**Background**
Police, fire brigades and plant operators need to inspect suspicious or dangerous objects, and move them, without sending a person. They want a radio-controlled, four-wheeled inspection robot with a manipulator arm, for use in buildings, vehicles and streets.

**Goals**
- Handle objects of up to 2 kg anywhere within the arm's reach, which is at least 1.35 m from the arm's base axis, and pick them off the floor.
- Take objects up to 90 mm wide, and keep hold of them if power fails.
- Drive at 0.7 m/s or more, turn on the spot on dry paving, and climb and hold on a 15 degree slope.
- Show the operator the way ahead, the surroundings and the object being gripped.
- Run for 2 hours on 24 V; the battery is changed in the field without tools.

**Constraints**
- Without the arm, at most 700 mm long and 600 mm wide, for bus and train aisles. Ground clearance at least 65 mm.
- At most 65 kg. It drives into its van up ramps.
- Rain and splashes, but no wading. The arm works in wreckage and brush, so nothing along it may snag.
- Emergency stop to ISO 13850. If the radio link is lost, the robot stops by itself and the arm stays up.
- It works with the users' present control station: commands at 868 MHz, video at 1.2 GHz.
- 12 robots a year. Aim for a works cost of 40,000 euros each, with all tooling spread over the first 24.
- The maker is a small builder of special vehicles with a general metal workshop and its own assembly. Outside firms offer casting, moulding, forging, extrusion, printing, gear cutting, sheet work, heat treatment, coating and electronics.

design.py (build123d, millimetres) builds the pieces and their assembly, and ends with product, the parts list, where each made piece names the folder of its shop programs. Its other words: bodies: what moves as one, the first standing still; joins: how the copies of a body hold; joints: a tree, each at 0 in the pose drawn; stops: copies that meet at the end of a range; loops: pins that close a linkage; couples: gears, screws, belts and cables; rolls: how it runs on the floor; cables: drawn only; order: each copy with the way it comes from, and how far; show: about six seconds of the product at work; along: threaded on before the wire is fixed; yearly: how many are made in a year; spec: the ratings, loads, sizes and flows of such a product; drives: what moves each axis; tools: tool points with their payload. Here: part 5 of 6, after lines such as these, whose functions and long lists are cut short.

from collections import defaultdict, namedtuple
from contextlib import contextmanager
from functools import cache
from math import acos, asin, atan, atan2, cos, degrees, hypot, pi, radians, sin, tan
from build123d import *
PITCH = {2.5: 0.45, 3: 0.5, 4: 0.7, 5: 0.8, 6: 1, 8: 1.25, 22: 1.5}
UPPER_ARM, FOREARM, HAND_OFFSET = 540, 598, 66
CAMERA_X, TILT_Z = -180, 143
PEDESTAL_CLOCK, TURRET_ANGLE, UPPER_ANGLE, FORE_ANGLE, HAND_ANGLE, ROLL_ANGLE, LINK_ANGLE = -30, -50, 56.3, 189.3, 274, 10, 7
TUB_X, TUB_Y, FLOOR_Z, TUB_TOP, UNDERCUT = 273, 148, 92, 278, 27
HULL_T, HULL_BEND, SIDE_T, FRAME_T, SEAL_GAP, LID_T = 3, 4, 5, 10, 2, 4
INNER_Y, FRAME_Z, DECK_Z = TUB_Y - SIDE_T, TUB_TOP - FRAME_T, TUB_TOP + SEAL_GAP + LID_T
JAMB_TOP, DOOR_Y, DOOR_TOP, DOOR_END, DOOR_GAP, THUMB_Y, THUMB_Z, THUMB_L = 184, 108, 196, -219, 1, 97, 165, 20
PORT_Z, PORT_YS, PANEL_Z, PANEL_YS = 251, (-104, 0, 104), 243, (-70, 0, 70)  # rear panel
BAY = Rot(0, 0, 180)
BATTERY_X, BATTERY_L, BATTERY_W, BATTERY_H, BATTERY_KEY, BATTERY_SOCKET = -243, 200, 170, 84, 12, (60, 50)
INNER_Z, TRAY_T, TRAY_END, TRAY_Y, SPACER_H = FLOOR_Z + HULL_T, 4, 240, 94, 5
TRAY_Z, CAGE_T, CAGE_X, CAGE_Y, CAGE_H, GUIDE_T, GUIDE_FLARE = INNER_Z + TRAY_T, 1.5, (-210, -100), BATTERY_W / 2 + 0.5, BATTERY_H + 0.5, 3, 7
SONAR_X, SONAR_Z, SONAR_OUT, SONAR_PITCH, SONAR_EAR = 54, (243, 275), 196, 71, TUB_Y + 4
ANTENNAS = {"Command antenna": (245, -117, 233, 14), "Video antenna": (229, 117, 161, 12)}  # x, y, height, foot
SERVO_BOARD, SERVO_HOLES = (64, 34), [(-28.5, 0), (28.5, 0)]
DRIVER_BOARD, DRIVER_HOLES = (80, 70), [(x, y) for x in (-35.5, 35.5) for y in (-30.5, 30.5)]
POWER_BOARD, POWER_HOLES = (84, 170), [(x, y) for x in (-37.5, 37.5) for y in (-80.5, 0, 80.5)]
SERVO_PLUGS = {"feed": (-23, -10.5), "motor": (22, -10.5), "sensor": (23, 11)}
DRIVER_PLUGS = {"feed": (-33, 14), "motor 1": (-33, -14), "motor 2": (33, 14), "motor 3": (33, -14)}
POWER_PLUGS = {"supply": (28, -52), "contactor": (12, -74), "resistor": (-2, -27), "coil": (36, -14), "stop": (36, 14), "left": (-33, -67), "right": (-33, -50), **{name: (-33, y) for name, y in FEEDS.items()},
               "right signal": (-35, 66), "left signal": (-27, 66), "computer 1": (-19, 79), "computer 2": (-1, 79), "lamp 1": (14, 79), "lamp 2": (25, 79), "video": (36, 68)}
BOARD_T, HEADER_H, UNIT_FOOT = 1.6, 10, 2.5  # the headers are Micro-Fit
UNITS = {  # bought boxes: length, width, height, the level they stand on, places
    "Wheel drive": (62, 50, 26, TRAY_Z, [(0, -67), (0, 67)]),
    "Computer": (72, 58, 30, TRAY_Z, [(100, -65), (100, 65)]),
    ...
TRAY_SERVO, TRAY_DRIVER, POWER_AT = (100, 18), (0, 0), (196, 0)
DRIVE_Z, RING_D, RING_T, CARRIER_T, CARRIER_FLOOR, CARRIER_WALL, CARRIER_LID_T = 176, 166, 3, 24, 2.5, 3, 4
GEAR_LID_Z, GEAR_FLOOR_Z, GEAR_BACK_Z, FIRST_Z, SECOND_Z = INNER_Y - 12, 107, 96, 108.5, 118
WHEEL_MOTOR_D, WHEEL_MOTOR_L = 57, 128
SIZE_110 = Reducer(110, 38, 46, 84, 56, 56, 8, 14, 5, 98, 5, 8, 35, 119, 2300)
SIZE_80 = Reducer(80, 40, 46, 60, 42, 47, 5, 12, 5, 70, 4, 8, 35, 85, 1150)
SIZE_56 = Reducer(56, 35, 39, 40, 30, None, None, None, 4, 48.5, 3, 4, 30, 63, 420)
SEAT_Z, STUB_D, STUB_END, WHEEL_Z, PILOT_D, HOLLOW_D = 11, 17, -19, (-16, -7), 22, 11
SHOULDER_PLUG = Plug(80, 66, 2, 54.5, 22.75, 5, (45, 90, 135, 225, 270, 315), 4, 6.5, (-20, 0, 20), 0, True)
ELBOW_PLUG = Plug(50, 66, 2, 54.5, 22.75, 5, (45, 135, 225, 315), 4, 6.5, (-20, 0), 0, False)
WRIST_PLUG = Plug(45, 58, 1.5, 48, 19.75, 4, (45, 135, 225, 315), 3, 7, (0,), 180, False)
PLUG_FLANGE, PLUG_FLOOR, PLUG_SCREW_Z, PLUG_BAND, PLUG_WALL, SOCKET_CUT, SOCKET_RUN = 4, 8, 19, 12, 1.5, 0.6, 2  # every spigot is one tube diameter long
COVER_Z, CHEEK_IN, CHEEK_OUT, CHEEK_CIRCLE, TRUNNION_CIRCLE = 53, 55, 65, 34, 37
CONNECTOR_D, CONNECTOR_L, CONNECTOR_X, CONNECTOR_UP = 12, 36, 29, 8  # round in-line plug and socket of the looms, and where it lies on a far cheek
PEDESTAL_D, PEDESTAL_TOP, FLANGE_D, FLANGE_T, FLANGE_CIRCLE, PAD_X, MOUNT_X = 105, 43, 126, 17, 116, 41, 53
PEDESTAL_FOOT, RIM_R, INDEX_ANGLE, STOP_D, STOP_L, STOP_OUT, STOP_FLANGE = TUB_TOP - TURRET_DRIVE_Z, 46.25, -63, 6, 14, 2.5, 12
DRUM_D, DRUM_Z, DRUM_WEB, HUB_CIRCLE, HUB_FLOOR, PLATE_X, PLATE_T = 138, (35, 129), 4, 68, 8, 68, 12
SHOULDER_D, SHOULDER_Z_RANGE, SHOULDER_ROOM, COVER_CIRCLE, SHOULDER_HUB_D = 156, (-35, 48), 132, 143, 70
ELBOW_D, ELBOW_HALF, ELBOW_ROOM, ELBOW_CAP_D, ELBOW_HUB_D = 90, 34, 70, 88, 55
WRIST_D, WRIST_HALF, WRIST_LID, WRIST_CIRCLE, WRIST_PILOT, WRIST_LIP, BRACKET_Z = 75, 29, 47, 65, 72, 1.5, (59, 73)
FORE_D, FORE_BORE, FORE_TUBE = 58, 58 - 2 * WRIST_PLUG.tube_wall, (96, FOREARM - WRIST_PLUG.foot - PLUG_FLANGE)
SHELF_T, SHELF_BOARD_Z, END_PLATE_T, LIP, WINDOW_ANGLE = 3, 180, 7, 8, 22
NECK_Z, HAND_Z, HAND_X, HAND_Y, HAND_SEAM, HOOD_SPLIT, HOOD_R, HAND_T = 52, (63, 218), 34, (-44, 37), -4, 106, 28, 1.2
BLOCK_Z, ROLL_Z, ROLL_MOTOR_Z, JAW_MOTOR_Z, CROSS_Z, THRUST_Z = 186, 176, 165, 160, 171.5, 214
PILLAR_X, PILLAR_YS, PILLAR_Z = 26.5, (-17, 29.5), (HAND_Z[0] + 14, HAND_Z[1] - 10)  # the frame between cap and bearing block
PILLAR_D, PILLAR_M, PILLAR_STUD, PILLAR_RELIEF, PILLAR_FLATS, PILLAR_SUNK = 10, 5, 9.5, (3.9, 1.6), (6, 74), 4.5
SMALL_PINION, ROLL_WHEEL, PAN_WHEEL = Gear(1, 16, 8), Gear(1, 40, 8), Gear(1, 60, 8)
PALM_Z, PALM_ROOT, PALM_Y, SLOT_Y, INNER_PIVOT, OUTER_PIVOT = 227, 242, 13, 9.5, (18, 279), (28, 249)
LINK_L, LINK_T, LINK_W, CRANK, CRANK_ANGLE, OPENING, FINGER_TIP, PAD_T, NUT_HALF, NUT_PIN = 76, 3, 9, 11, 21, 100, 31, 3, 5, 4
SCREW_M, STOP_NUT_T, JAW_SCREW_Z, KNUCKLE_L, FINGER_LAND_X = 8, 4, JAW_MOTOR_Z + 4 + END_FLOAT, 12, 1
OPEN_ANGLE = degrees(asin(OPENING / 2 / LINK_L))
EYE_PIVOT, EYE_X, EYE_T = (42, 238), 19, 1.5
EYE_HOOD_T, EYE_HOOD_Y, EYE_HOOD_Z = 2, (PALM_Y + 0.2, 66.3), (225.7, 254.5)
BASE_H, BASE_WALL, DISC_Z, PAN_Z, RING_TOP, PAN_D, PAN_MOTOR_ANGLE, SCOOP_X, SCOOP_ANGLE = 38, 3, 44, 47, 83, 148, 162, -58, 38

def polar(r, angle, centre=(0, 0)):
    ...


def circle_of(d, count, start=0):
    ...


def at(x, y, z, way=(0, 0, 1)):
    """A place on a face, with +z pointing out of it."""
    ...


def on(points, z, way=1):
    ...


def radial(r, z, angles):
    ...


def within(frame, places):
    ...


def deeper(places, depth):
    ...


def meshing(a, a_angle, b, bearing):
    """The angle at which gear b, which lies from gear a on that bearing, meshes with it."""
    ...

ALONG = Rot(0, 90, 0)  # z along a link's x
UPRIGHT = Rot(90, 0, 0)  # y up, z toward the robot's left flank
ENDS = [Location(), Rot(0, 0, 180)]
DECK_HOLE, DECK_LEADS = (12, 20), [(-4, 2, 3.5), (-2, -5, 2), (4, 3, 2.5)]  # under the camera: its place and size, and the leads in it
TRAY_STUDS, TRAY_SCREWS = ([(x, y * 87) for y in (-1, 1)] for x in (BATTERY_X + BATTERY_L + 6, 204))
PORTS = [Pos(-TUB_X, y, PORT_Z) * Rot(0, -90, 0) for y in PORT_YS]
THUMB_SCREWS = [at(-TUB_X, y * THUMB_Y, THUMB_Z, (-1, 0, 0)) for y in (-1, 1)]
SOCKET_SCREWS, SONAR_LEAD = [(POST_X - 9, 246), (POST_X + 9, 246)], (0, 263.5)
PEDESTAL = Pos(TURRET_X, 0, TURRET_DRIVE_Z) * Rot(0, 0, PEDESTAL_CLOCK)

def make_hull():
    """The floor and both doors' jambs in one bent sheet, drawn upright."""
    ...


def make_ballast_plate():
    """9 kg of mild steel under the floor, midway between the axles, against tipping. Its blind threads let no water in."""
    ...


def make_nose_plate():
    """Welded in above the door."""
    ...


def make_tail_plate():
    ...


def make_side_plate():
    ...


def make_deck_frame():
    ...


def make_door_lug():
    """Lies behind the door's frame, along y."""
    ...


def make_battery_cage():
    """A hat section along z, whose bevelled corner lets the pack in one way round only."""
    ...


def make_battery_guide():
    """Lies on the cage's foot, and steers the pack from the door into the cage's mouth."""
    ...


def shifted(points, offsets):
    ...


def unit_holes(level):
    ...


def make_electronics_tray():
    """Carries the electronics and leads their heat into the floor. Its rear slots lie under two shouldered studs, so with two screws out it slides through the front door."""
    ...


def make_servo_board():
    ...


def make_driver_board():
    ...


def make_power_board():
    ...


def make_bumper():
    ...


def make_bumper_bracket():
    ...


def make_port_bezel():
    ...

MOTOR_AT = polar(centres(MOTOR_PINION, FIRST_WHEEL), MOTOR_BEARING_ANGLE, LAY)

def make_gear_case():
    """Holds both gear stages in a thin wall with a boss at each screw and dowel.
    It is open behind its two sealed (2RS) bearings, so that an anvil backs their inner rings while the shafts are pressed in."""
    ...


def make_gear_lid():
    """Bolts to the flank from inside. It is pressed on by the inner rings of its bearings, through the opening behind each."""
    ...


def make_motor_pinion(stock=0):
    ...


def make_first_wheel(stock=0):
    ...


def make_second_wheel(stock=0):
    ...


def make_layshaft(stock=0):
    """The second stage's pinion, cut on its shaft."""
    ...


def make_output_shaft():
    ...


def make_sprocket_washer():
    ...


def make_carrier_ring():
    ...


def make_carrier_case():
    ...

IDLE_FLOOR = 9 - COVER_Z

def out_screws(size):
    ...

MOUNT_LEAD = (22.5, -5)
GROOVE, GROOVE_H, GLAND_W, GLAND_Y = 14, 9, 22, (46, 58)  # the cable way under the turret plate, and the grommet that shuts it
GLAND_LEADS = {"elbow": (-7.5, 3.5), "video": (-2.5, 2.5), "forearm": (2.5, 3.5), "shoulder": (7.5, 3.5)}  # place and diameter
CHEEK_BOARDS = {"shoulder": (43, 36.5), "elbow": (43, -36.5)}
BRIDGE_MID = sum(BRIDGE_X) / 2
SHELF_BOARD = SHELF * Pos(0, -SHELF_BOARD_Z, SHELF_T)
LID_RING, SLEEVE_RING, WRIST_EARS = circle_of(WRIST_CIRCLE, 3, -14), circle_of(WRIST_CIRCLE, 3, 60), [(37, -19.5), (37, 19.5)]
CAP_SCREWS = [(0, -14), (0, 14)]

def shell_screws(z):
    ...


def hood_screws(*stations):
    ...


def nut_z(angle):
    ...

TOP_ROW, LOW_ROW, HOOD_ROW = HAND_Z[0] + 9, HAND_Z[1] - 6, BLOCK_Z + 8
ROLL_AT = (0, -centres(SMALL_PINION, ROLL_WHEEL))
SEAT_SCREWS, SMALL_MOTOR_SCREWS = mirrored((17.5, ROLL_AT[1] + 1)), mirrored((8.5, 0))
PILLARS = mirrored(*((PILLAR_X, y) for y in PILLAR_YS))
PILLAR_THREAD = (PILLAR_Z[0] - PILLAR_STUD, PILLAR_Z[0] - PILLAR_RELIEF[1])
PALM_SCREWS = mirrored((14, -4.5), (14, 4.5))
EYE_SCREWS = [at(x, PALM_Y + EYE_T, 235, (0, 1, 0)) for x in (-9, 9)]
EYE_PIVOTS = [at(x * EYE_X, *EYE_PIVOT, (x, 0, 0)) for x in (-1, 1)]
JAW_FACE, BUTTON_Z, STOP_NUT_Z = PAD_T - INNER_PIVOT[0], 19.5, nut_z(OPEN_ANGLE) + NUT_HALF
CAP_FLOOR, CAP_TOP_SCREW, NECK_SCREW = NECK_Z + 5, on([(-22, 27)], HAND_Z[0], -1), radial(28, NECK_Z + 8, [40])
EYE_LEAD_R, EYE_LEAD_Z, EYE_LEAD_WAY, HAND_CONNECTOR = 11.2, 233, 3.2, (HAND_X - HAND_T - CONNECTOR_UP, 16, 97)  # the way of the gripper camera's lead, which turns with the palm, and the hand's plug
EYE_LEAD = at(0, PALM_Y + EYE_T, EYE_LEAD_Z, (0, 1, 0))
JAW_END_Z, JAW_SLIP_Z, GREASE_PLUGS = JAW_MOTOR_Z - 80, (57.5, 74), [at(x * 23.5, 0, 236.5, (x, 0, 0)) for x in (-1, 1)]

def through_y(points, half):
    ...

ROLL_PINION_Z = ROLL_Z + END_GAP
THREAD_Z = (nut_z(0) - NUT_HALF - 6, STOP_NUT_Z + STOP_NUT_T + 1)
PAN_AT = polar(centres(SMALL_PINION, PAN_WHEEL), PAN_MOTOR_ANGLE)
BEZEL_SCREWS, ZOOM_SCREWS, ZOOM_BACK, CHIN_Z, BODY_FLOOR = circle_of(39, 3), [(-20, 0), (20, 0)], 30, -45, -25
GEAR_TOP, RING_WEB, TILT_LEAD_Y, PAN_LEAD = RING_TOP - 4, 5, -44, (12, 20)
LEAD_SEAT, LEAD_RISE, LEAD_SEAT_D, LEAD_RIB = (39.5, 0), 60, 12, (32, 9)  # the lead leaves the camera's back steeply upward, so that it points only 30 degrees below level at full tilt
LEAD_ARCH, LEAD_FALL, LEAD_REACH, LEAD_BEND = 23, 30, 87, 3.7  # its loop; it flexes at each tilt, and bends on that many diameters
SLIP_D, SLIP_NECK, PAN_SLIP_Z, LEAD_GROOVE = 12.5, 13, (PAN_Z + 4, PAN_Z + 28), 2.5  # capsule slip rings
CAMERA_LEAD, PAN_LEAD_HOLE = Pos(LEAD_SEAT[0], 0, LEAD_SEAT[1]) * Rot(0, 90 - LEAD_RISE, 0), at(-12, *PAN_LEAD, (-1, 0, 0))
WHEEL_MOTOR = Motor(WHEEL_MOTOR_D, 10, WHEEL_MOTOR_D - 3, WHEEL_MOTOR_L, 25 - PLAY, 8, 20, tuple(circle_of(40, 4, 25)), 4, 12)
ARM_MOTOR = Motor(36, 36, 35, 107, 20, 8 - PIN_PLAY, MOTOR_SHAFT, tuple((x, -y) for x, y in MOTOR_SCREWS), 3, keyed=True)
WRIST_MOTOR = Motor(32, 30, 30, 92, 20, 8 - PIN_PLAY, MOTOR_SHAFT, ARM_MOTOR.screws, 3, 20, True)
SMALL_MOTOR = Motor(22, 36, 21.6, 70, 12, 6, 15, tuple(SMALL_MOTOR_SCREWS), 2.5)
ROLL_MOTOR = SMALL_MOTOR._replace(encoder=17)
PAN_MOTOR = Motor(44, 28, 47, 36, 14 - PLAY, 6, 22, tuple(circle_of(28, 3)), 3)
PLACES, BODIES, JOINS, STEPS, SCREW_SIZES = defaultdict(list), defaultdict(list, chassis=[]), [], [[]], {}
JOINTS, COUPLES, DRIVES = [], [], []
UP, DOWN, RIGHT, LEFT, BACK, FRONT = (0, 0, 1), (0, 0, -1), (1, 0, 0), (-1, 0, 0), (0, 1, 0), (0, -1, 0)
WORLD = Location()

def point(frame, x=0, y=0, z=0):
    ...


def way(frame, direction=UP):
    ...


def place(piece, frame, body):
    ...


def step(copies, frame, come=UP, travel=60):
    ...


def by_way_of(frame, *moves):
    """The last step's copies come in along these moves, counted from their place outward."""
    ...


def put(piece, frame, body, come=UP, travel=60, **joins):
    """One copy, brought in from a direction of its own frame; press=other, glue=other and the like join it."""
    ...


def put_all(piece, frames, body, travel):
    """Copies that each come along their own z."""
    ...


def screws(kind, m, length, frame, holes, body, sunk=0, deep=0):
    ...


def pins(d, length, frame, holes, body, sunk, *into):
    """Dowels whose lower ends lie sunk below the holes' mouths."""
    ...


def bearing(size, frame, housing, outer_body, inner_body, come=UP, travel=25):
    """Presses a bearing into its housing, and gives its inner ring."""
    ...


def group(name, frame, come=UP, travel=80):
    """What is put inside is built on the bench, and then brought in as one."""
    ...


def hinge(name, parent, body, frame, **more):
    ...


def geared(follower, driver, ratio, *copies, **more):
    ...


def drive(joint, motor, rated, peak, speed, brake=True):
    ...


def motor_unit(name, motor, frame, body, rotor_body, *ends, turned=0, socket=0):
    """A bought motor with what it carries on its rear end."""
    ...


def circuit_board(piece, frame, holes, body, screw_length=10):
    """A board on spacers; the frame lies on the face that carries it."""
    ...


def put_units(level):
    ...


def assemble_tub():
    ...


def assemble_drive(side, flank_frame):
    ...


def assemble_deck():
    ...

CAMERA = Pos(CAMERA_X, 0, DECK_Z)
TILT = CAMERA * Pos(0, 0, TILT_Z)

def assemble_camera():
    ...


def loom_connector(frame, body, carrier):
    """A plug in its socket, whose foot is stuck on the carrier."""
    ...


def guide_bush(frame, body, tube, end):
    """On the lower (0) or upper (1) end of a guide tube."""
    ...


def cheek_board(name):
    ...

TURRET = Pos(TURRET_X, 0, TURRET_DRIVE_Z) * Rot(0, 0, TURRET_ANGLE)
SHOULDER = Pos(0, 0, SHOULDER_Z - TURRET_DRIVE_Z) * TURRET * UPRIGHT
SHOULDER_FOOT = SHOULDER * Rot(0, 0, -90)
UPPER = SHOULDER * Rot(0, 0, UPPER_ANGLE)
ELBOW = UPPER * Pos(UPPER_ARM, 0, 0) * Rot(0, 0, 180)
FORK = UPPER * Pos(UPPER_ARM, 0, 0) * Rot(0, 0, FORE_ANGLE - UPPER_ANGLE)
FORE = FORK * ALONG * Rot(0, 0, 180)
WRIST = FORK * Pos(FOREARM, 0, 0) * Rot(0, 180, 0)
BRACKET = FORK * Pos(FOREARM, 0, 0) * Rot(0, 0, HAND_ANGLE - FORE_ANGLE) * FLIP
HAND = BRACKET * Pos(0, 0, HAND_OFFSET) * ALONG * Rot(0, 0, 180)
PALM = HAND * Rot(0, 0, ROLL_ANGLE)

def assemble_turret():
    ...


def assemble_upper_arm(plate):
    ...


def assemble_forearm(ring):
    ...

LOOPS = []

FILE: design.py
def assemble_finger(side, frame, nut_pin):
    """Two pairs of links and a finger; the frame's +x points to that side."""
    inner, outer, finger = (f"{side} {name}" for name in ("inner link", "outer link", "finger"))
    swing = polar(LINK_L, 90 - LINK_ANGLE)
    (knuckle,), (heel,) = shifted([INNER_PIVOT], [swing]), shifted([OUTER_PIVOT], [swing])
    link = lambda pivot, y: frame * Pos(pivot[0], y, pivot[1]) * UPRIGHT * Rot(0, 0, -LINK_ANGLE)
    axis = lambda pivot: frame * at(pivot[0], 0, pivot[1], BACK)
    inners = [put("Inner link", link(INNER_PIVOT, y), inner, RIGHT, 40) for y in (SLOT_Y - 0.4, LINK_T + 0.4 - SLOT_Y)]
    pins(4, 26, frame, through_y([INNER_PIVOT], PALM_Y), inner, 26, *inners)
    nut_pin()
    tip = frame * Pos(knuckle[0], 0, knuckle[1])
    put("Knuckle spacer", tip * through_y([(0, 0)], -KNUCKLE_L / 2)[0], inner)
    by_way_of(tip, (0, 0, 20))
    with group(finger, tip, RIGHT):
        jaw = put("Finger", tip, finger)
        put("Finger button", tip * at(-1, 0, BUTTON_Z, RIGHT), finger, glue=jaw)
        grip = put("Grip pad", tip * Pos(JAW_FACE, 0, BUTTON_Z - 1) * Rot(0, -90, 0), finger, glue=jaw)
    pins(4, 26, frame, through_y([knuckle], PALM_Y), inner, 26, *inners)
    outers = [put("Outer link", link(OUTER_PIVOT, y), outer, come) for y, come in ((PALM_Y + 0.2 + LINK_T, DOWN), (-PALM_Y - 0.2, UP))]
    pins(4, 32, frame, through_y([OUTER_PIVOT, heel], 16), outer, 32, *outers)
    hinge(inner, "palm", inner, axis(INNER_PIVOT), range=[-LINK_ANGLE - 1, OPEN_ANGLE - LINK_ANGLE + 1])
    hinge(outer, "palm", outer, axis(OUTER_PIVOT))
    hinge(finger, inner, finger, axis(knuckle))
    LOOPS.append({"between": [finger, outer], "at": point(axis(heel)), "axis": way(frame, BACK)})
    slot = polar(1, 180 + CRANK_ANGLE - LINK_ANGLE)
    LOOPS.append({"between": [inner, "nut"], "type": "slot", "at": point(frame, INNER_PIVOT[0] - CRANK, 0, nut_z(LINK_ANGLE)), "axis": way(frame, BACK), "along": way(frame, (slot[0], 0, slot[1]))})
    return grip


def assemble_gripper():
    body, palm, screw = "hand", "palm", "lead screw"
    with group("wrist hub", BRACKET, UP, 90):
        tube = put("Guide tube", BRACKET, body, DOWN, 40, glue=put("Wrist hub", BRACKET, body))
    for end in (0, 1):
        guide_bush(BRACKET, body, tube, end)
    put("Wrist lid", WRIST, "forearm", DOWN)
    screws("Countersunk", 3, 25, WRIST, on(LID_RING, -WRIST_LID, -1), "forearm")
    put("Wrist bracket", BRACKET, body)
    screws("Cap", 4, 40, BRACKET, on(out_screws(SIZE_56), BRACKET_Z[1]), body)
    with group("gripper cap", HAND):
        put("Gripper cap", HAND, body)
        screws("Button", 2.5, 4, HAND, CAP_TOP_SCREW + NECK_SCREW, body)
    screws("Cap", 5, 14, HAND, on(CAP_SCREWS, CAP_FLOOR), body, deep=22)
    put("Wrist duct", BRACKET * Pos(0, 0, BRACKET_Z[1]), body)
    screws("Cap", 3, 8, BRACKET, on(WRIST_EARS, BRACKET_Z[1] + 3), body)
    put_all("Gripper pillar", within(HAND, on(PILLARS, 0)), body, PILLAR_STUD + 2)
    shell = put("Gripper shell", HAND, body, BACK)
    screws("Button", 4, 6, HAND, shell_screws(TOP_ROW), body)
    loom_connector(HAND * Pos(*HAND_CONNECTOR), body, shell)
    by_way_of(HAND, (-20, 0, 0), (0, -80, 0))  # plugged in between the pillars while the gripper is still drawn out; its leads fold back as it goes in
    pinion_angle = meshing(ROLL_WHEEL, ROLL_ANGLE, SMALL_PINION, -90)
    pinion_frame = HAND * Pos(*ROLL_AT, ROLL_PINION_Z) * Rot(0, 0, pinion_angle)
    with group("gripper", HAND, UP, 170):
        block = put("Bearing block", HAND, body)
        nose_ring = bearing("6805", HAND * Pos(0, 0, HAND_Z[1] - 15), block, body, palm)
        outboard = bearing("686", HAND * Pos(*ROLL_AT, BLOCK_Z), block, body, "roll shaft", DOWN)
        put("Spindle seal", HAND * Pos(0, 0, HAND_Z[1] - 5), body, press=block)
        spindle = put("Spindle", PALM, palm, press=nose_ring)  # against a sleeve in the block's bore; the second bearing follows, pressed by both its rings
        JOINS.append([spindle, bearing("6805", HAND * Pos(0, 0, BLOCK_Z), block, body, palm, DOWN, 40), "press"])
        put("Screw bush", PALM * Pos(0, 0, PALM_Z - 6.5), palm, press=spindle)
        put("Thrust bearing housing washer", PALM * Pos(0, 0, THRUST_Z + 2.5), palm, DOWN, press=spindle)
        with group("jaw drive", PALM, DOWN, 140):
            gear = put("Roll gear", PALM, palm)
            jaw_motor = motor_unit("Jaw motor", SMALL_MOTOR, PALM * Pos(0, 0, JAW_MOTOR_Z), palm, screw, ("encoder", SMALL_MOTOR.encoder))
            slip = [place("Jaw slip ring", HAND * Pos(0, 0, JAW_SLIP_Z[0]), body), place("Jaw slip ring rotor", PALM * Pos(0, 0, JAW_SLIP_Z[1]), palm)]
            step(slip, HAND, DOWN, 20)
            JOINS.append([slip[1], "Jaw motor encoder-1", "glue"])
            screws("Cap", 2.5, 8, PALM, on(SMALL_MOTOR_SCREWS, JAW_MOTOR_Z + 4), palm)
            with group("jaw screw", PALM, UP, 60):
                lead = put("Lead screw", PALM, screw)
                put("Thrust bearing shaft washer", PALM * Pos(0, 0, THRUST_Z), screw, travel=THREAD_Z[1] - THRUST_Z + 5, press=lead)
            screws("Set", 3, 3, PALM, radial(5.5, CROSS_Z, [0]), screw)
            STEPS[-1][-1]["travel"] = 18
        screws("Countersunk", 3, 8, PALM, radial(16.5, CROSS_Z, (0, 180)), palm)
        with group("roll drive", HAND, DOWN, 30):
            put("Roll motor seat", HAND, body)
            roll_motor = motor_unit("Roll motor", ROLL_MOTOR, HAND * Pos(*ROLL_AT, ROLL_MOTOR_Z), body, "roll shaft", ("encoder", ROLL_MOTOR.encoder), turned=pinion_angle)
            screws("Cap", 2.5, 8, HAND, on(shifted(SMALL_MOTOR_SCREWS, [ROLL_AT]), ROLL_MOTOR_Z + 3), body)
            pinion = put("Roll pinion", pinion_frame, "roll shaft", glue=outboard)  # slid in with retaining compound, so the gearhead bears no pressing
            screws("Set", 3, 3, pinion_frame, radial(5.5, -2.5, [0]), "roll shaft")
        screws("Cap", 3, 25, HAND, on(SEAT_SCREWS, ROLL_MOTOR_Z, -1), body)
    screws("Cap", 4, 14, HAND, on(PILLARS, HAND_Z[1]), body, sunk=PILLAR_SUNK, deep=80)
    screws("Button", 4, 6, HAND, shell_screws(LOW_ROW), body)
    for piece, rows in (("Upper hood", [TOP_ROW]), ("Lower hood", [HOOD_ROW, LOW_ROW])):
        put(piece, HAND, body, FRONT)
        screws("Button", 4, 6, HAND, hood_screws(*rows), body)
    put("Palm", PALM, palm, travel=80)
    screws("Cap", 3, 20, PALM, on(PALM_SCREWS, PALM_ROOT), palm, deep=60)
    screws("Button", 3, 5, PALM, GREASE_PLUGS, palm, deep=8)
    nut_frame = PALM * Pos(0, 0, nut_z(LINK_ANGLE))
    nut = put("Jaw nut", nut_frame, "nut")
    stop = put("Thin nut M8", PALM * Pos(0, 0, STOP_NUT_Z), screw, travel=20)  # bonded to the thread
    nut_pin = lambda end: put("Hardened pin", nut_frame * end * through_y([(INNER_PIVOT[0] - CRANK, 0)], -9)[0], "nut", travel=26, press=nut)
    pads = [assemble_finger(side, PALM * end, lambda: nut_pin(end)) for side, end in zip(("right", "left"), ENDS)]
    with group("eye bracket", PALM, BACK):
        put("Eye grommet", PALM * EYE_LEAD, palm, press=put("Eye bracket", PALM, palm))
    screws("Button", 3, 6, PALM, EYE_SCREWS, palm, deep=40)
    with group("gripper camera", PALM, BACK):
        put("Eye hood", PALM, palm)
        put("Gripper camera", PALM, palm, FRONT)
        put("Gripper lens", PALM * Pos(0, EYE_PIVOT[0] + 2, EYE_PIVOT[1] + 11), palm)
    screws("Countersunk", 3, 8, PALM, deeper(EYE_PIVOTS, -EYE_HOOD_T), palm)
    shut, wide = (nut_z(angle) - nut_z(LINK_ANGLE) for angle in (0, OPEN_ANGLE))
    hinge("gripper roll", body, palm, PALM * Pos(0, 0, BLOCK_Z), range=[-180 - ROLL_ANGLE, 180 - ROLL_ANGLE])
    hinge("roll shaft", body, "roll shaft", pinion_frame)
    hinge("jaws", palm, screw, PALM * Pos(0, 0, THRUST_Z), range=[-360 * wide / PITCH[SCREW_M], -360 * shut / PITCH[SCREW_M]])
    JOINTS.append({"name": "nut", "type": "slide", "on": palm, "moves": "nut", "at": point(nut_frame), "axis": way(PALM), "range": [shut, wide]})
    geared("roll shaft", "gripper roll", -ROLL_WHEEL.teeth / SMALL_PINION.teeth, pinion, gear)
    geared("nut", "jaws", -PITCH[SCREW_M] / 360, nut, lead)
    drive("gripper roll", roll_motor, 5, 7, 45, brake=False)
    drive("jaws", jaw_motor, 1.6, 1.9, 385, brake=False)  # with MoS2 grease on the thread and in the slots 1.1 Nm give 100 N of grip, dry 1.6 give 80; the screw locks itself
    return [{"joint": "nut", "at": shut, "between": pads}, {"joint": "nut", "at": wide, "between": [nut, stop]}]


def assemble_bay():
    body, top = "chassis", BAY * Pos(0, 0, TRAY_Z)
    with group("electronics", BAY, RIGHT, 330):
        put("Electronics tray", BAY * Pos(0, 0, INNER_Z), body)
        put_units(TRAY_Z)
        screws("Cap", 3, 6, top, on(unit_holes(TRAY_Z), UNIT_FOOT), body)
        for piece, centre, holes in (("Servo board", TRAY_SERVO, SERVO_HOLES), ("Driver board", TRAY_DRIVER, DRIVER_HOLES), ("Power board", POWER_AT, POWER_HOLES)):
            circuit_board(piece, top * Pos(*centre, 0), holes, body)
    screws("Button", 4, 8, BAY, on(TRAY_SCREWS, FLOOR_Z, -1), body)
    put("Battery", BAY * Pos(BATTERY_X, 0, INNER_Z), body, LEFT, 240)
    for name, end in zip(("front door", "rear door"), ENDS):
        with group(name, end, LEFT):
            door = put("Door", end * UPRIGHT, body)
            put("Door seal", end * UPRIGHT, body, RIGHT, glue=door)
            if name == "rear door":
                put("Door pad", BAY, body, glue=door)
        put_all("Thumb screw", within(end, THUMB_SCREWS), body, 20)


assemble_tub()
TYRES = [tyre for side, end in zip(("left", "right"), ENDS) for tyre in assemble_drive(side, end * UPRIGHT)]
assemble_deck()
assemble_camera()
assemble_forearm(assemble_upper_arm(assemble_turret()))
STOPS = assemble_gripper()
assemble_bay()


# ================================================================ pieces
ALU, SHEET, STEEL, STAINLESS = "aluminium 6061-T6", "aluminium 5052-H32", "alloy steel 42CrMo4", "stainless steel 304"
SILVER, BLUE, NAVY, BLACK = "aluminium", "#0f5fc0 paint", "#14308f paint", "#1c1d20 paint"
MADE = [
    (SHEET, BLUE, "Hull, Nose plate, Tail plate, Door, Deck filler, Hatch"),
    (ALU, BLUE, "Side plate, Deck frame, Deck lid"),
    (SHEET, SILVER, "Battery cage, Battery guide, Electronics tray, Hatch ledge, Eye bracket"),
    (SHEET, NAVY, "Forearm cover, Block cap, Board shelf, Gripper shell, Upper hood, Lower hood"),
    ("aluminium 6063-T6", SILVER, "Bumper"),
    (ALU, SILVER, "Deck beam, Door lug, Bumper bracket, Port bezel, Gear case, Gear lid, Carrier ring, Carrier case, Carrier lid, Axle housing, Wheel hub, Hub cap, "
                  "Camera base, Pan disc, Pan gear, Camera ring, Camera cheek, Pedestal, Motor mount, Turret hub, Turret plate, Near cheek, Far cheek, Shoulder drum, Shoulder cover, "
                  "Shoulder back, Shoulder plug, Elbow plug, Wrist plug, Upper tube, Elbow head, Elbow back, Elbow fork, Fork cheek, Fork spigot, Forearm tube, Forearm block, Forearm sleeve, "
                  "Sleeve rib, Forearm collar, Wrist head, Wrist sleeve, Wrist hub, Wrist bracket, Roll motor seat, Palm, Outer link, Finger, Finger button"),
    ("aluminium 7075-T6", SILVER, "Shoulder hub, Elbow hub, Trunnion, Spindle, Roll gear"),
    (ALU, NAVY, "Turret drum, Elbow cap, Elbow centre, End plate, Wrist lid, Gripper cap, Bearing block"),
    (ALU, BLACK, "Inner rim, Outer rim, Sonar box, Post socket, Post, Carrier cover, Camera body, Camera lid, Lens bezel"),
    (STEEL, "blackened steel", "Motor pinion, First wheel, Layshaft, Second wheel, Output shaft, Sprocket washer, Small pinion, Shoulder pinion shaft, Elbow pinion shaft, Short pinion shaft"),
    (STEEL, "zinc steel", "Axle, Hub washer"),
    ("stainless steel 303", "stainless steel", "Seal sleeve, Bearing spacer, Lead screw, Tilt pivot"),
    (STAINLESS, "stainless steel", "Guide tube"),
    ("stainless steel 420", "stainless steel", "Inner link"),
    ("phosphor bronze", "bronze", "Jaw nut"),
    ("PA12", NAVY, "Motor box, Shoulder duct, Elbow duct, Wrist duct"),
    ("PA12", BLACK, "Cheek cover"),
    ("rubber EPDM", "black rubber", "Grip pad"),
    ("foam", "black rubber", "Deck gasket, Hatch gasket, Door pad"),  # closed-cell EPDM
    ("FR4", "green plastic", "Servo board, Driver board, Power board"),
    ("PA12", BLUE, "Door frame"),
    (STEEL, "blackened steel", "Roll pinion"),
    ("foam", "black rubber", "Duct gasket"),
    ("aluminium 7075-T6", SILVER, "Gripper pillar"),
    ("steel", BLACK, "Ballast plate"),
    ("PA12", NAVY, "Eye hood"),
]
PIECES = {name: {"folder": name.lower().replace(" ", "_"), "material": material, "finish": finish} for material, finish, names in MADE for name in names.split(", ")}


def threads(holes, m, depth, male=False, pitch=None):
    return [{"male": male, "d": m, "pitch": pitch or PITCH[m], "from": point(hole), "to": point(hole, z=-depth)} for hole in holes]


def bought(piece, what, finish, material, grams, thread_list=None):
    PIECES[piece] = {"bought": what, "finish": finish, "material": material, "grams": grams, **({"threads": thread_list} if thread_list else {})}


# The steel screws are of class 12.9, zinc-flake coated and tightened to 7 kN: the turret's and the shoulder plug's six then stay shut to 380 Nm, the elbow plug's four to 250
# They carry the hubs' rated torque by friction; the dowels alone bear the peak, in shear with 85 MPa at the shoulder and 150 at the elbow
STANDARDS = {"Cap": "ISO4762", "Steel": "ISO4762", "Button": "ISO7380", "Countersunk": "ISO10642", "Set": "ISO4026"}
PIECES |= {name: {"bought": f"{STANDARDS[kind]} M{m}x{length}", "finish": "zinc steel" if kind == "Steel" else "stainless steel"} for name, (kind, m, length) in SCREW_SIZES.items()}
PIECES |= {name: {"bought": "ISO2338 " + name.split()[1]} for name in PLACES if name.startswith("Pin ")}
PIECES |= {name: {"bought": "BEARING " + name.split()[1]} for name in PLACES if name.endswith(("inner ring", "outer ring"))}
PIECES |= {name: {"bought": "parallel key DIN 6885 A " + name.split()[1], "material": "steel", "finish": "steel"} for name in PLACES if name.startswith("Key ")}
PIECES["Hardened pin"] = {"bought": "hardened dowel pin ISO 8734 4 x 18", "material": "steel", "finish": "steel"}
PIECES |= {name: {"bought": what} for name, what in (("Stud M3x10", "STUD M3x10"), ("Stud M4x15", "STUD M4x15"), ("Lock nut M3", "ISO10511 M3"), ("Lock nut M4", "ISO10511 M4"), ("Thin nut M8", "ISO4035 M8"))}
SEALS = {"Axle seal": (25, 42, 7), "Turret seal": (PEDESTAL_D, 130, 12), "Shoulder seal": (SHOULDER_HUB_D, 78, 5), "Elbow seal": (ELBOW_HUB_D, 63, 5), "Wrist seal": (40, 47, 4), "Spindle seal": (28, 37, 4)}
for name, (bore, outside, width) in SEALS.items():
    bought(name, f"shaft seal NBR {bore} x {outside} x {width}", "black rubber", "rubber NBR", round((outside**2 - bore**2) * width / 1000, 1))
for name, motor, what, grams in (
    ("Wheel motor", WHEEL_MOTOR, "DC motor 24 V 200 W 3000 rpm with spring-applied brake of 0.25 Nm and encoder", {"": 970, " rotor": 410, " brake": 260, " encoder": 30}),
    ("Arm motor", ARM_MOTOR, "DC gear motor 24 V 90 W 6.6:1 with keyed shaft, spring-applied brake and encoder", {"": 390, " rotor": 110, " brake": 60, " encoder": 15}),
    ("Wrist motor", WRIST_MOTOR, "DC gear motor 24 V 30 W 6.6:1 with keyed shaft, spring-applied brake and multi-turn absolute encoder", {"": 230, " rotor": 70, " brake": 50, " encoder": 25}),
    ("Roll motor", ROLL_MOTOR, "DC gear motor 24 V 20 W 231:1 with multi-turn absolute encoder", {"": 115, " rotor": 30, " encoder": 18}),
    ("Jaw motor", SMALL_MOTOR, "DC gear motor 24 V 20 W 104:1 with encoder", {"": 105, " rotor": 30, " encoder": 8}),
    ("Pan motor", PAN_MOTOR, "flat DC gear motor 24 V 3 W 100:1 with encoder", {"": 120, " rotor": 25}),
):
    for part, mass in grams.items():
        bought(name + part, what, {"": "#141416 paint", " rotor": "copper", " brake": "steel", " encoder": "black plastic"}[part], "steel", mass, None if part else threads(on(motor.screws, 0), motor.m, 8))
for size in (SIZE_110, SIZE_80, SIZE_56):
    for part, mass in (("case", 0.45 * (size.grams - 60)), ("output", 0.55 * (size.grams - 60)), ("input", 60)):
        bought(f"Reducer {size.d} {part}", f"cycloidal reducer size {size.d}, {size.ratio}:1, hollow input shaft, cross-roller output bearing", "steel", "steel", round(mass),
               threads(on(out_screws(size), size.face), size.out_m, 12) if part == "output" else None)
CENTRE = on([(0, 0)], 0)
bought("Tilt motor", "flat worm gear motor 24 V 2 W 0.5 Nm with encoder", "steel", "steel", 55)
bought("Tilt motor output", PIECES["Tilt motor"]["bought"], "steel", "steel", 5)
for name, what, grams in (("Pan slip ring", "sealed capsule slip ring 12.5 mm, 12 ways of 2 A", 8), ("Jaw slip ring", "capsule slip ring 12.5 mm, 10 ways of 2 A", 6)):
    bought(name, what, "black plastic", "PA6", grams)
    bought(f"{name} rotor", what, "black plastic", "PA6", 2)
bought("Bevel pinion", "bevel gear module 1, 18 teeth, hardened, with cross hole", "blackened steel", "steel", 16)
bought("Bevel wheel", "bevel gear module 1, 36 teeth, hardened, with keyway", "blackened steel", "steel", 34)
bought("Drive sprocket", "double sprocket 05B-1, 12 teeth", "blackened steel", "steel", 65)
bought("Axle sprocket", "sprocket 05B-1, 30 teeth", "blackened steel", "steel", 165, threads(radial(18, -1, [0]), 4, 5.2))
bought("Chain", "roller chain 05B-1, 66 links, riveted endless", "steel", "steel", 95)
bought("Tyre", "pneumatic tyre 3.00-4 (260 x 85) with tube", "#202124 rubber", "rubber NR", 700)
bought("Valve", "bent valve stem TR87 of the tyre's tube, with base and cap", "black plastic", "brass", 10)
for d, thick, grams in ((25, 1.2, 2), (STUB_D, 1, 0.8)):
    bought(f"Circlip {d}", f"circlip DIN 471 {d} x {thick}", "blackened steel", "spring steel", grams)
    PIECES[f"Circlip {d}"]["flexible"] = True
bought("Battery", "LiFePO4 battery pack 25.6 V 24 Ah with 50 A fuse, protection board, thermistor and protected charge port", "#2b3a55 plastic", "ABS", 5100)
bought("Tray stud", "self-clinching keyhole standoff 4 x 7.2 with 8 mm head", "zinc steel", "steel", 1.3)
bought("Inclinometer", "two-axis inclinometer 5 V 0.3 W, RS-485", "#8c9096 paint", "aluminium", 30)
bought("Wheel drive", "four-quadrant motor driver 24 V 20 A with separately fed brake output", "#3a3d42 paint", "aluminium", 110)
bought("Computer", "single-board computer 5 V 5 W in its case", "#8c9096 paint", "aluminium", 130)
bought("Contactor", "DC contactor 24 V 60 A", "black plastic", "PA6", 120)
bought("Brake resistor", "flange-mounted brake resistor 3.3 ohm 100 W with thermal fuse", "aluminium", "aluminium", 40)
bought("Command radio", "radio modem 868 MHz 5 V 1 W", "#8c9096 paint", "aluminium", 45)
bought("Video transmitter", "video transmitter 1.2 GHz 12 V 4 W", "#8c9096 paint", "aluminium", 45)
bought("Shim ring", "shim ring DIN 988 15 x 21 x 1", "steel", "steel", 1.3)
bought("Gasket spacer", "spacer 4.3 x 7 x 2", "aluminium", "aluminium", 0.1)
bought("Knuckle spacer", "spacer 4.1 x 8 x 12", "aluminium", "aluminium", 1.2)
bought("Screw bush", "sintered bronze bush 8 x 12 x 8", "bronze", "sintered bronze", 3.5)
for part in ("shaft washer", "housing washer"):
    bought(f"Thrust bearing {part}", "thrust ball bearing F8-16M, 8 x 16 x 5", "steel", "steel", 2)
bought("Bumper plug", "ribbed tube plug for 20 x 2 tube", "#1a1a1c plastic", "rubber EPDM", 3.5)
bought("Shoulder centre", "ribbed blanking plug 20", "#1a1a1c plastic", "rubber EPDM", 2)
bought("Door seal", "self-adhesive EPDM foam strip 6 x 4", "black rubber", "foam", 2.5)
bought("Drain valve", "duckbill drain valve for an 8 mm hole", "black rubber", "rubber EPDM", 0.4)
bought("Turret grommet", "split cable-entry grommet 22 x 10 for four leads", "black rubber", "rubber EPDM", 2.7)
bought("Guide bush", "cable-protecting end bush for 10 mm tube", "black rubber", "rubber EPDM", 0.6)
for half in ("plug", "socket"):
    bought(f"Loom {half}", "keyed push-pull in-line connector 12 mm, up to 19 ways, power contacts 10 A, with adhesive foot", "black plastic", "PA6", 4)
bought("Pull dowel", "dowel pin with internal thread ISO 8733 5 x 20", "steel", "steel", 2.7)
bought("Deck grommet", "cable grommet 20 for three leads", "black rubber", "rubber EPDM", 2)
GROMMETS = {"Camera grommet": (4.8, 8, 10), "Eye grommet": (4.2, 6, EYE_T), "Base grommet": (2.3, 4.5, BASE_WALL), "Mount grommet": (3.8, 6.5, MOUNT_X - PAD_X), "Sonar grommet": (4.6, 6.5, SIDE_T), "Tube grommet": (5.5, 8, 2.5)}
for name, (bore, hole, wall) in GROMMETS.items():
    bought(name, f"cable grommet {bore} x {hole} x {wall}", "black rubber", "rubber EPDM", 0.3)
bought("Board spacer", "spacer 3.2 x 6 x 5", "brass", "brass", 0.9)
for name, what, finish in (("Stop button", "emergency stop button 22 mm, 2 NC", "#c0281e plastic"), ("Main switch", "rotary main switch 22 mm 24 V 63 A with an auxiliary contact that opens first", "black plastic"), ("Charging socket", "charging socket 22 mm 29 V 5 A", "black plastic")):
    bought(name, what, finish, "PA6", 40, threads(CENTRE, 22, 14, True))
bought("Panel nut", "panel nut M22 x 1.5", "black plastic", "PA6", 3, threads(on([(0, 0)], 5), 22, 5))
bought("Thumb screw", "knurled thumb screw DIN 464 M6 x 20", "stainless steel", "stainless steel", 29, threads(CENTRE, 6, THUMB_L, True))
bought("Star knob", "fluted knob 66 mm with M8 stud", "#1a1a1c plastic", "PA6", 70, threads(CENTRE, 8, 15, True))
bought("Command antenna", "whip antenna 868 MHz with M8 coaxial foot", "#1a1a1c plastic", "TPE", 45, threads(CENTRE, 8, 9, True))
bought("Video antenna", "rod antenna 1.2 GHz with M8 coaxial foot", "#1a1a1c plastic", "TPE", 30, threads(CENTRE, 8, 9, True))
bought("Lamp", "LED lamp module 16 mm 12 V 1 W", "#2a2c30 paint", "aluminium", 10)
bought("Driving camera", "bullet camera 16 mm 12 V 1 W", "#2a2c30 paint", "aluminium", 14)
bought("Port window", "glass window 16 x 1.5", "clear", "glass", 1)
bought("Lens window", "glass window 30 x 2", "clear", "glass", 4)
bought("Sonar transducer", "sealed ultrasonic sensor 18 mm 5 V", "aluminium", "aluminium", 8)
bought("Index switch", "inductive sensor 6.5 mm 5 to 24 V", "stainless steel", "stainless steel", 6)
bought("Angle sensor", "absolute magnetic read head 5 V", "black plastic", "PA6", 4)
bought("Magnet ring", "encoder magnet ring 20 x 24.5 x 5, for bonding", "blackened steel", "steel", 5)
bought("Zoom camera", "zoom block camera 12 V 3 W", "#2a2c30 paint", "aluminium", 150, threads(on(ZOOM_SCREWS, BODY_FLOOR, -1), 3, 7))
bought("Gripper camera", "box camera 5 V 1 W, M12 lens mount", NAVY, "aluminium", 45, threads(deeper(EYE_PIVOTS, EYE_T), 3, 7) + threads(on([(0, EYE_PIVOT[0] + 2)], EYE_PIVOT[1] + 11), 12, 5, pitch=0.5))
bought("Gripper lens", "M12 lens 3.6 mm", "black plastic", "glass", 5, threads(CENTRE, 12, 4, True, 0.5))
PIECES["Lead screw"]["threads"] = threads(on([(0, 0)], THREAD_Z[1]), SCREW_M, THREAD_Z[1] - THREAD_Z[0], True)
PIECES["Gripper pillar"]["threads"] = threads(on([(0, 0)], PILLAR_THREAD[1]), PILLAR_M, PILLAR_THREAD[1] - PILLAR_THREAD[0], True)
PIECES["Gripper cap"]["threads"] = threads(on(PILLARS, PILLAR_Z[0]), PILLAR_M, PILLAR_STUD + 1.5 * PITCH[PILLAR_M])
PIECES["Jaw nut"]["threads"] = threads(on([(0, 0)], NUT_HALF), SCREW_M, 2 * NUT_HALF)

# ================================================================ electrics
# Rails:   24 V from the battery (own fuse, 50 A) through the main switch (63 A) to the power board, on single cores of 6 mm2 and XT60 plugs; all motors at their rated load take 38 A.
#          Drive 24 V behind the contactor (60 A): each wheel drive has a fuse of 15 A, an XT30 plug and 2 x 1.5 mm2; the turret, shoulder, elbow and forearm boards each have
#          a fuse of 7.5 A and a feed of their own, the camera's board one of 3 A. Each driver limits its motor's current to what its fuse bears.
#          Logic 24 V, fuse 2 A: the boards' processors and, through the stop circuit, the release rail.
#          12 V, 2 A: lamps, video transmitter and, through the arm's computer, the zoom and driving cameras.
#          5 V, twice 2 A: the base computer with radio, inclinometer and sonars, and the arm's computer with the gripper camera. A fuse of 3 A lies ahead of the three converters.
#          The charging socket goes to the battery's protected charge port. Each cable is drawn as one sheath round all its cores
# Stop:    the button's first contact cuts the contactor's coil and, behind it, the release rail of all brakes. Its second contact, the main switch's auxiliary contact, or the watchdog
#          0.3 s after the base computer's last pulse, clears a latch that cuts both too; only a new start command sets the latch, and the computer reads its state.
#          The coil has a lead of its own, and a diode parts it from the release rail, so no chafed loom can hold the contactor in. While the latch is clear that rail is shorted to ground:
#          a live core that touches it blows the logic fuse, at the latest at the next switching on, and the brakes stay closed.
# Braking: what the motors give back flows into the battery, through a diode once the contactor is open. If the battery is full or off, a chopper on the drive rail holds it under 30.1 V
#          with the brake resistor on the tub's floor (2 x 1 mm2): 100 W for good and 270 W at the peak, against 81 W down a slope of 15 degrees. The suppressor diode takes only spikes.
#          When the radio is lost the wheels first ramp down at 0.1 g. Their brakes give 15 Nm a side, 0.36 g, and hold on a slope of 21 degrees.
# Wheels:  each wheel drive has a power lead, a lead for release rail and RS-485, and one cable of 2 x 1.5 + 6 x 0.14 mm2 to its motor, brake and encoder.
# Feeds:   drive and ground on 0.75 mm2; logic, release and RS-485 on 0.25 mm2. All five have one pin-out, and no other plug on the power board fits them.
#          Three of them rise through the turret's bushed guide tube, beside the gripper camera's own coaxial lead; they are loose PTFE cores, with a loop at the shoulder and the elbow.
#          The cores go through the joints with their contacts crimped on, and the keyed housings are snapped on after. In the bores of the joint heads and the gripper cap they lie in braided sleeving
#          The arm's loom parts at a round plug in the shoulder duct, in the elbow duct and in the hand; the first two pass their trunnions whole.
# Axes:    a servo board each drives turret, shoulder and elbow, and switches bridge and brake apart; those of shoulder and elbow sit on the far cheek, under the shoulder duct.
#          One driver board drives wrist, roll and jaws, and one, with a channel to spare, pan and tilt. Each motor has one cable with its brake and encoder.
#          The leads of the zoom camera, the tilt motor, the jaw motor and the gripper camera end on both sides of a slip ring.
# Zeros:   shoulder and elbow have absolute rings and wrist and roll absolute encoders; the turret finds its index switch, pan and tilt their stop pins, and the jaws their stop nut.
CABLES = []


def run(body, frame, *points):
    return [(body, Vector(point(frame, *p))) for p in points]


def headings(corners):
    """The ways into and out of each corner."""
    ways = [(b - a).normalized() for a, b in zip(corners, corners[1:])]
    return zip(ways[:1] + ways, ways + ways[-1:])


def cable(d, *runs, finish="black rubber", bend=3.1):
    """A cable along straight runs, with each corner rounded to that many diameters."""
    bodies, corners = zip(*(corner for part in runs for corner in part))
    through = []
    for body, corner, (come, go) in zip(bodies, corners, headings(corners)):
        cut = bend * d * (come - go).length / (come + go).length
        for p, direction in ((corner - come * cut, come), (corner + go * cut, go))[:1 + (cut > 0.2)]:
            through.append([body, [round(v, 2) for v in p], [round(v, 4) for v in direction]])
    CABLES.append({"d": d, "finish": finish, "through": through})


def beside(frame, shift, *runs):
    """A way that keeps its place in a loom; the shift lies square to the first run."""
    bodies, corners = zip(*(corner for part in runs for corner in part))
    offset, moved = Vector(way(frame, shift)), []
    for corner, (come, go) in zip(corners, headings(corners)):
        offset -= come * (offset.dot(come + go) / come.dot(come + go))
        moved.append(corner + offset)
        offset -= go * offset.dot(go)
    return list(zip(bodies, moved))


def bay(*points):
    return run("chassis", BAY, *points)


def rising(plug, height):
    """From a plug in the bay straight up to that height."""
    return bay(plug, (*plug[:2], height))


def unit_plug(name, index, socket):
    *_, height, level, places = UNITS[name]
    return places[index][0] + socket, places[index][1], level + height - 5


def header(plugs, name, lift=0):
    return *plugs[name], SPACER_H + BOARD_T + HEADER_H + lift


def tray_plug(centre, plugs, name, aside=0):
    return point(Pos(centre[0], centre[1] + aside, TRAY_Z), *header(plugs, name))


def power_plug(name, aside=0):
    return tray_plug(POWER_AT, POWER_PLUGS, name, aside)


def jumper(d, a, b, height):
    cable(d, rising(a, height), rising(b, height)[::-1])


def wire_supply():
    y, z = BATTERY_SOCKET
    battery = lambda y, height: bay((BATTERY_X + 8, y, INNER_Z + z), (BATTERY_X - 18, y, INNER_Z + z), (BATTERY_X - 18, y, height))
    panel = lambda index, x, aside=0: run("chassis", WORLD, (x, PANEL_YS[index] - aside, PANEL_Z), (TUB_X - 42, PANEL_YS[index] - aside, PANEL_Z))
    cable(5, battery(y + 3.5, 194), bay((-200, 74, 194)), panel(0, 200, 4), finish="#c0281e plastic")
    cable(5, rising(power_plug("supply", -3.6), 200), bay((-100, 68, 200), (-160, 66, 200)), panel(0, 180, -4), finish="#c0281e plastic")
    cable(5, rising(power_plug("supply", 3.6), 185), bay((-100, 63, 185), (-200, 63, 185)), battery(y - 3.5, 185)[::-1])
    cable(4, battery(-y, 192), bay((-200, -70, 192)), panel(2, 200))
    cable(2.5, run("chassis", Pos(TUB_X - 42, 0, PANEL_Z + 6.5), (0, PANEL_YS[0], 0), (-16, PANEL_YS[0], 0), (-16, PANEL_YS[1], 0), (0, PANEL_YS[1], 0)))
    jumper(4, power_plug("resistor"), unit_plug("Brake resistor", 0, 0), 138)
    cable(3.5, rising(power_plug("stop"), 192), bay((-100, 14, 192), (-125, 14, 225)), panel(1, 195))
    for aside, socket, height in ((-3.6, 0, 172), (3.6, 14, 164)):
        jumper(5, power_plug("contactor", aside), unit_plug("Contactor", 0, socket), height)
    jumper(2.5, power_plug("coil"), unit_plug("Contactor", 0, -14), 156)
    jumper(3.5, power_plug("turret"), tray_plug(TRAY_SERVO, SERVO_PLUGS, "feed"), 150)
    jumper(3.5, power_plug("camera"), tray_plug(TRAY_DRIVER, DRIVER_PLUGS, "feed"), 142)


def wire_tub():
    for k, (side, end) in enumerate(zip(("left", "right"), ENDS)):
        jumper(6, power_plug(side), unit_plug("Wheel drive", k, 14), 152 + 8 * k)
        jumper(3, power_plug(f"{side} signal"), unit_plug("Wheel drive", k, 0), 176 - 8 * k)
        jumper(3, power_plug(f"computer {k + 1}"), unit_plug("Computer", k, 16), 146)
        motor = end * UPRIGHT * Pos(MOTOR_AT[0], DRIVE_Z + MOTOR_AT[1], GEAR_BACK_Z - WHEEL_MOTOR_L - 26 - WHEEL_MOTOR.encoder)
        cable(7, rising(unit_plug("Wheel drive", k, -14), 186), run("chassis", motor, (19, -47, -18), (19, 0, -18), (19, 0, 5)))
        cable(2, rising(power_plug(f"lamp {k + 1}"), 207), run("chassis", PORTS[2 - 2 * k], (0, 0, -45), (0, 0, -19.5)))
        for j, x in enumerate((-1, 1)):
            sonar = run("chassis", end * UPRIGHT, (x * 1.2, 205, 30), (x * 1.2, SONAR_LEAD[1], 60), (x * 1.2, SONAR_LEAD[1], TUB_Y + 10), (x * SONAR_PITCH / 2, sum(SONAR_Z) / 2, TUB_Y + 18), (x * SONAR_PITCH / 2, sum(SONAR_Z) / 2, SONAR_OUT - 13.5))
            cable(2, rising(unit_plug("Computer", 0, 2 * (2 * k + j) - 3), 180 + 3 * j), sonar)
    for plug, unit, socket, lane in ((power_plug("video"), "Video transmitter", 14, -44), (unit_plug("Computer", 1, -17), "Video transmitter", 0, -36),
                                     (unit_plug("Computer", 0, -17), "Command radio", 14, 40), (unit_plug("Computer", 0, -12), "Inclinometer", 14, -8)):
        cable(2.5, rising(plug, 196), bay((-30, lane, 196), (-100, lane, 196)), rising(unit_plug(unit, 0, socket), 212)[::-1])
    cable(3, rising(unit_plug("Computer", 1, -12), 190), bay((130, 30, 190)), run("chassis", PORTS[1], (0, 0, -55), (0, 0, -25.5)))
    for name, unit in (("Command antenna", "Command radio"), ("Video antenna", "Video transmitter")):
        x, y, *_ = ANTENNAS[name]
        cable(2.5, rising(unit_plug(unit, 0, -14), 215), run("chassis", WORLD, (180, y, 215), (x, y, 230), (x, y, DECK_Z - 9)))


def wire_camera():
    zoom, tilt, pan = (run("chassis", CAMERA, (DECK_HOLE[0] + x, y, -55), (DECK_HOLE[0] + x, y, 6)) for x, y, _ in DECK_LEADS)
    post = lambda y: run("chassis", CAMERA, (0, y, 28), (0, y, PAN_SLIP_Z[0]))
    yoke = lambda *points: run("camera yoke", CAMERA, *points)
    cable(3.5, rising(unit_plug("Computer", 1, 2), 172), zoom, post(1.5))
    (arch_x, arch_z), inside = polar(LEAD_ARCH, LEAD_RISE, LEAD_SEAT), (LEAD_SEAT[0] - ZOOM_BACK) / cos(radians(LEAD_RISE))
    loop = yoke((SLIP_NECK / 2, 0, RING_TOP), (LEAD_REACH, 0, RING_TOP), (LEAD_REACH, 0, TILT_Z + arch_z - (LEAD_REACH - arch_x) * tan(radians(LEAD_FALL))))
    cable(5, loop, run("camera", TILT * CAMERA_LEAD, (0, 0, LEAD_ARCH), (0, 0, -inside)), finish="#d8dadc plastic", bend=LEAD_BEND)
    cable(2, rising(tray_plug(TRAY_DRIVER, DRIVER_PLUGS, "motor 3"), 189), bay((120, 0, 189)), tilt, post(-2))
    sunk = RING_TOP - LEAD_GROOVE + 1.1
    cable(2, yoke((0, -SLIP_NECK / 2, sunk), (0, TILT_LEAD_Y, sunk), (0, TILT_LEAD_Y, TILT_Z - 49.5)))
    cable(2.5, rising(tray_plug(TRAY_DRIVER, DRIVER_PLUGS, "motor 2"), 168), bay((120, 4, 168)), pan, run("chassis", CAMERA, (12, *PAN_LEAD), (PAN_AT[0] + PAN_MOTOR.d / 2, *PAN_LEAD)))


def motor_end(face, motor):
    """The rear end of a joint's motor, behind its brake and encoder."""
    return face + motor.length + 20 + motor.encoder


def wire_turret():
    end = motor_end(MOUNT_X, ARM_MOTOR) - 2.5
    cable(4, rising(tray_plug(TRAY_SERVO, SERVO_PLUGS, "motor"), 182), bay((-5, -20, 182)), run("chassis", PEDESTAL, (7, 21.5, -100), (7, 22, MOUNT_LEAD[1]), (90, *MOUNT_LEAD), (140, 12, 36), (end, 0, 36), (end, 0, 9)))
    cable(2, rising(tray_plug(TRAY_SERVO, SERVO_PLUGS, "sensor"), 189), bay((-5, 22, 189)),
          run("chassis", PEDESTAL * Rot(0, 0, INDEX_ANGLE), (23, 0, -100), (23, 0, -16.5), (RIM_R + 1.5, 0, -16.5), (RIM_R + 1.5, 0, PEDESTAL_TOP - 30)))


DUCT_Z, LOOP_Z, WINDOW_BEND = -CHEEK_OUT - CONNECTOR_UP, -26, -17.4
SHOULDER_LOOP = [(0, 0), (0, -50), (-45, -36), (-54, 16), (-16, 54), (24, 40), (24, 0)]  # lies loose in the drum, and winds up as the arm swings
HAND_LEADS = circle_of(4, 3, -60)
ELBOW_LOOP = [(29, 0), (19, -23), (-10, -29), (-29, -6), (-22, 26), (3, 26)]  # winds up as the elbow opens


def wire_mast():
    """The three feeds and the video lead, from the bay through the turret into the shoulder duct."""
    groove, outward = DRUM_Z[1] + GROOVE_H / 2, CHEEK_OUT + 35
    for k, ((name, (x, d)), spot) in enumerate(zip(GLAND_LEADS.items(), circle_of(5, 4, 135))):
        plug = unit_plug("Computer", 1, -2) if name == "video" else power_plug(name)
        mast = rising(plug, 166 + 4 * k) + run("chassis", TURRET, (*spot, -165), (*spot, 0)) + run("turret", TURRET, (*spot, groove), (0.65 * x, 24, groove), (0.65 * x, 39, groove), (x, GLAND_Y[0], groove))
        if name in CHEEK_BOARDS:
            cable(d, mast, run("turret", TURRET, (x, outward, groove)), off_cheek(name, "feed", 35)[::-1])
        else:
            cable(d, mast, run("turret", TURRET, (x, -DUCT_Z, groove)), run("turret", SHOULDER_FOOT, (CONNECTOR_X + CONNECTOR_L, x, DUCT_Z)))


def off_cheek(board, plug, height):
    return run("turret", cheek_board(board), header(SERVO_PLUGS, plug), (*SERVO_PLUGS[plug], height))


def wire_arm():
    """Six leads leave their plugs in the shoulder duct and pass the trunnion together; two go on to the plug in the elbow duct."""
    upper = lambda *points: run("upper arm", UPPER, *points)
    hole = lambda frame, angle, *stations, side=0: run("upper arm", frame * ALONG, *((*polar(SHOULDER_PLUG.screw_r + side, angle), z) for z in stations))

    def into_drum(shift, height, corners=len(SHOULDER_LOOP)):
        """Down the trunnion and round the loop; the shift is the lead's place in the loom at the loop's end."""
        loom = run("turret", SHOULDER, (0, 0, -CHEEK_OUT - height)) + upper(*((*p, LOOP_Z) for p in SHOULDER_LOOP), (40, 0, LOOP_Z))
        return beside(UPPER, (0, *shift), loom[::-1])[::-1][:corners + 1]

    end = motor_end(SHOULDER_PLUG.foot + PLUG_FLOOR, ARM_MOTOR)
    cable(4, off_cheek("shoulder", "motor", 37), into_drum((-4, 0), 37), hole(UPPER, -20, 54, end - 45), upper((end - 25, 0, -27), (end - 2.5, 0, -27), (end - 2.5, 0, -10)))
    cable(2, off_cheek("shoulder", "sensor", 31), into_drum((-2.5, -3), 31, 1), upper((-4, -26, -32), (-20, -26, -38), (-20, -8.5, IDLE_FLOOR + 2.5)))
    end = motor_end(ELBOW_PLUG.foot + PLUG_FLOOR, ARM_MOTOR)
    cable(4, off_cheek("elbow", "motor", 37), into_drum((4, 0), 37), hole(UPPER, 20, 54, 240, side=-1), run("upper arm", ELBOW, (end + 40, 0, -12), (end - 5, 0, -12)))
    cable(2, off_cheek("elbow", "sensor", 31), into_drum((2.5, -3), 31), hole(UPPER, 20, 54, 240, side=2), hole(ELBOW, -20, 210, 30),
          run("upper arm", ELBOW, (14, -20, -35), (-20, -22, -38), (-20, -8.5, IDLE_FLOOR + 2.5)))
    span = [hole(UPPER, 0, 54), hole(ELBOW, 0, 210), run("upper arm", ELBOW, *((*p, -SHOULDER_PLUG.screw_r) for p in ELBOW_LOOP), (0, 0, -SHOULDER_PLUG.screw_r)),
            run("forearm", FORK, (0, 0, DUCT_Z), (CONNECTOR_X, 0, DUCT_Z))]
    for name, z, y in (("forearm", 1.5, 1.25), ("video", -1.7, -1.75)):
        x, d = GLAND_LEADS[name]
        cable(d, run("turret", SHOULDER_FOOT, (CONNECTOR_X, x, DUCT_Z)), into_drum((0, z), CONNECTOR_UP), beside(UPPER, (0, y, 0), *span))


def wire_forearm():
    fork = run("forearm", FORK, (CONNECTOR_X + CONNECTOR_L, 0, DUCT_Z), (BRIDGE_MID, 0, DUCT_Z), (BRIDGE_MID, 0, 0), (FORE_TUBE[0] + 30, 0, 0))
    feed, coax = (beside(FORK, (0, y, 0), fork) for y in (1.25, -1.75))

    def window(name, reach=21):
        """From a plug on the shelf through its grommet into the tube."""
        x, y = DRIVER_PLUGS[name]
        return run("forearm", FORE * SHELF_BOARD, header(DRIVER_PLUGS, name)) + run("forearm", FORE, (x, WINDOW_BEND, SHELF_BOARD_Z - y), (x - reach * x / abs(x), WINDOW_BEND + reach, SHELF_BOARD_Z - y))

    cable(3.5, feed, window("feed")[::-1])
    end = motor_end(WRIST_PLUG.foot + PLUG_FLOOR, WRIST_MOTOR)
    cable(3.5, window("motor 1"), run("forearm", WRIST, (end + 40, 0, -10.5), (end - 5, 0, -10.5)))
    wrist = [run("forearm", WRIST, (230, 0, -WRIST_PLUG.screw_r), (21, 0, -WRIST_PLUG.screw_r), (21, 0, -40), (0, 0, -40)), run("hand", BRACKET, (0, 0, HAND_OFFSET + 14), (NECK_Z + 8, 0, HAND_OFFSET + 14))]
    roll, jaws, video = (beside(WRIST, (0, *shift), *wrist) for shift in ((1.55, -0.9), (-1.55, -0.9), (0, 1.5)))
    x, y, z = HAND_CONNECTOR
    for d, start, way_through, (u, v) in zip((3, 3, 2.5), (window("motor 2", 26), window("motor 3"), coax), (roll, jaws, video), HAND_LEADS):
        cable(d, start, way_through, run("hand", HAND, (x + u, y + v, z - 6), (x + u, y + v, z)))


def wire_hand():
    """From the hand's plug to the roll motor and the slip ring; beyond that, the leads of jaw motor and camera turn with the palm."""
    x, y, z = HAND_CONNECTOR
    out, back, socket, brushes = z + CONNECTOR_L, z + CONNECTOR_L + 12, ROLL_MOTOR_Z - ROLL_MOTOR.length - ROLL_MOTOR.encoder + 2.5, JAW_SLIP_Z[1] - 4
    ends = [(3, (16.5, ROLL_AT[1]), (7, ROLL_AT[1]), socket), (3, polar(25, 95), polar(SLIP_D / 2, 95), brushes), (2.5, polar(25, 130), polar(SLIP_D / 2, 130), brushes)]
    for (u, v), (d, lane, end, level) in zip(HAND_LEADS, ends):
        cable(d, run("hand", HAND, (x + u, y + v, out), (x + u, y + v, back), (*lane, back), (*lane, level), (*end, level)))
    rotor, flank, bend = JAW_END_Z - 4.5, SMALL_MOTOR.d / 2 + 1, EYE_LEAD_Z + 1
    cable(1.8, run("palm", PALM, (0, -2.5, rotor), (3, -13, rotor), (14, -10, JAW_END_Z - 1), (15, 1, JAW_END_Z + 2.5), (5, 1, JAW_END_Z + 2.5)))
    cable(1.8, run("palm", PALM, (0, 2.5, rotor), (0, flank, rotor), (0, flank, JAW_MOTOR_Z), (0, EYE_LEAD_R, JAW_MOTOR_Z + 6), (0, EYE_LEAD_R, bend), (0, EYE_PIVOT[0] - 11, bend)))


wire_supply()
wire_tub()
wire_camera()
wire_turret()
wire_mast()
wire_arm()
wire_forearm()
wire_hand()


def copies(name, shape):
    return [frame * shape for frame in PLACES[name]]


if __name__ == "__main__":
    assembly = Compound(children=[
        *copies("Hull", make_hull()),  # Hull
        *copies("Nose plate", make_nose_plate()),  # Nose plate
        *copies("Tail plate", make_tail_plate()),  # Tail plate
        *copies("Deck frame", make_deck_frame()),  # Deck frame
        *copies("Side plate", make_side_plate()),  # Side plate
        *copies("Ballast plate", make_ballast_plate()),  # Ballast plate
        *copies("Bumper", make_bumper()),  # Bumper
        *copies("Bumper bracket", make_bumper_bracket()),  # Bumper bracket
        *copies("Door lug", make_door_lug()),  # Door lug
        *copies("Port bezel", make_port_bezel()),  # Port bezel
        *copies("Battery cage", make_battery_cage()),  # Battery cage
        *copies("Battery guide", make_battery_guide()),  # Battery guide
        *copies("Electronics tray", make_electronics_tray()),  # Electronics tray
        *copies("Servo board", make_servo_board()),  # Servo board
        *copies("Driver board", make_driver_board()),  # Driver board
        *copies("Power board", make_power_board()),  # Power board
        *copies("Gear case", make_gear_case()),  # Gear case
        *copies("Motor pinion", make_motor_pinion()),  # Motor pinion
        *copies("Layshaft", make_layshaft()),  # Layshaft
        *copies("First wheel", make_first_wheel()),  # First wheel
        *copies("Output shaft", make_output_shaft()),  # Output shaft
        *copies("Second wheel", make_second_wheel()),  # Second wheel
        *copies("Gear lid", make_gear_lid()),  # Gear lid
        *copies("Carrier ring", make_carrier_ring()),  # Carrier ring
        *copies("Carrier case", make_carrier_case()),  # Carrier case
        *copies("Sprocket washer", make_sprocket_washer()),  # Sprocket washer
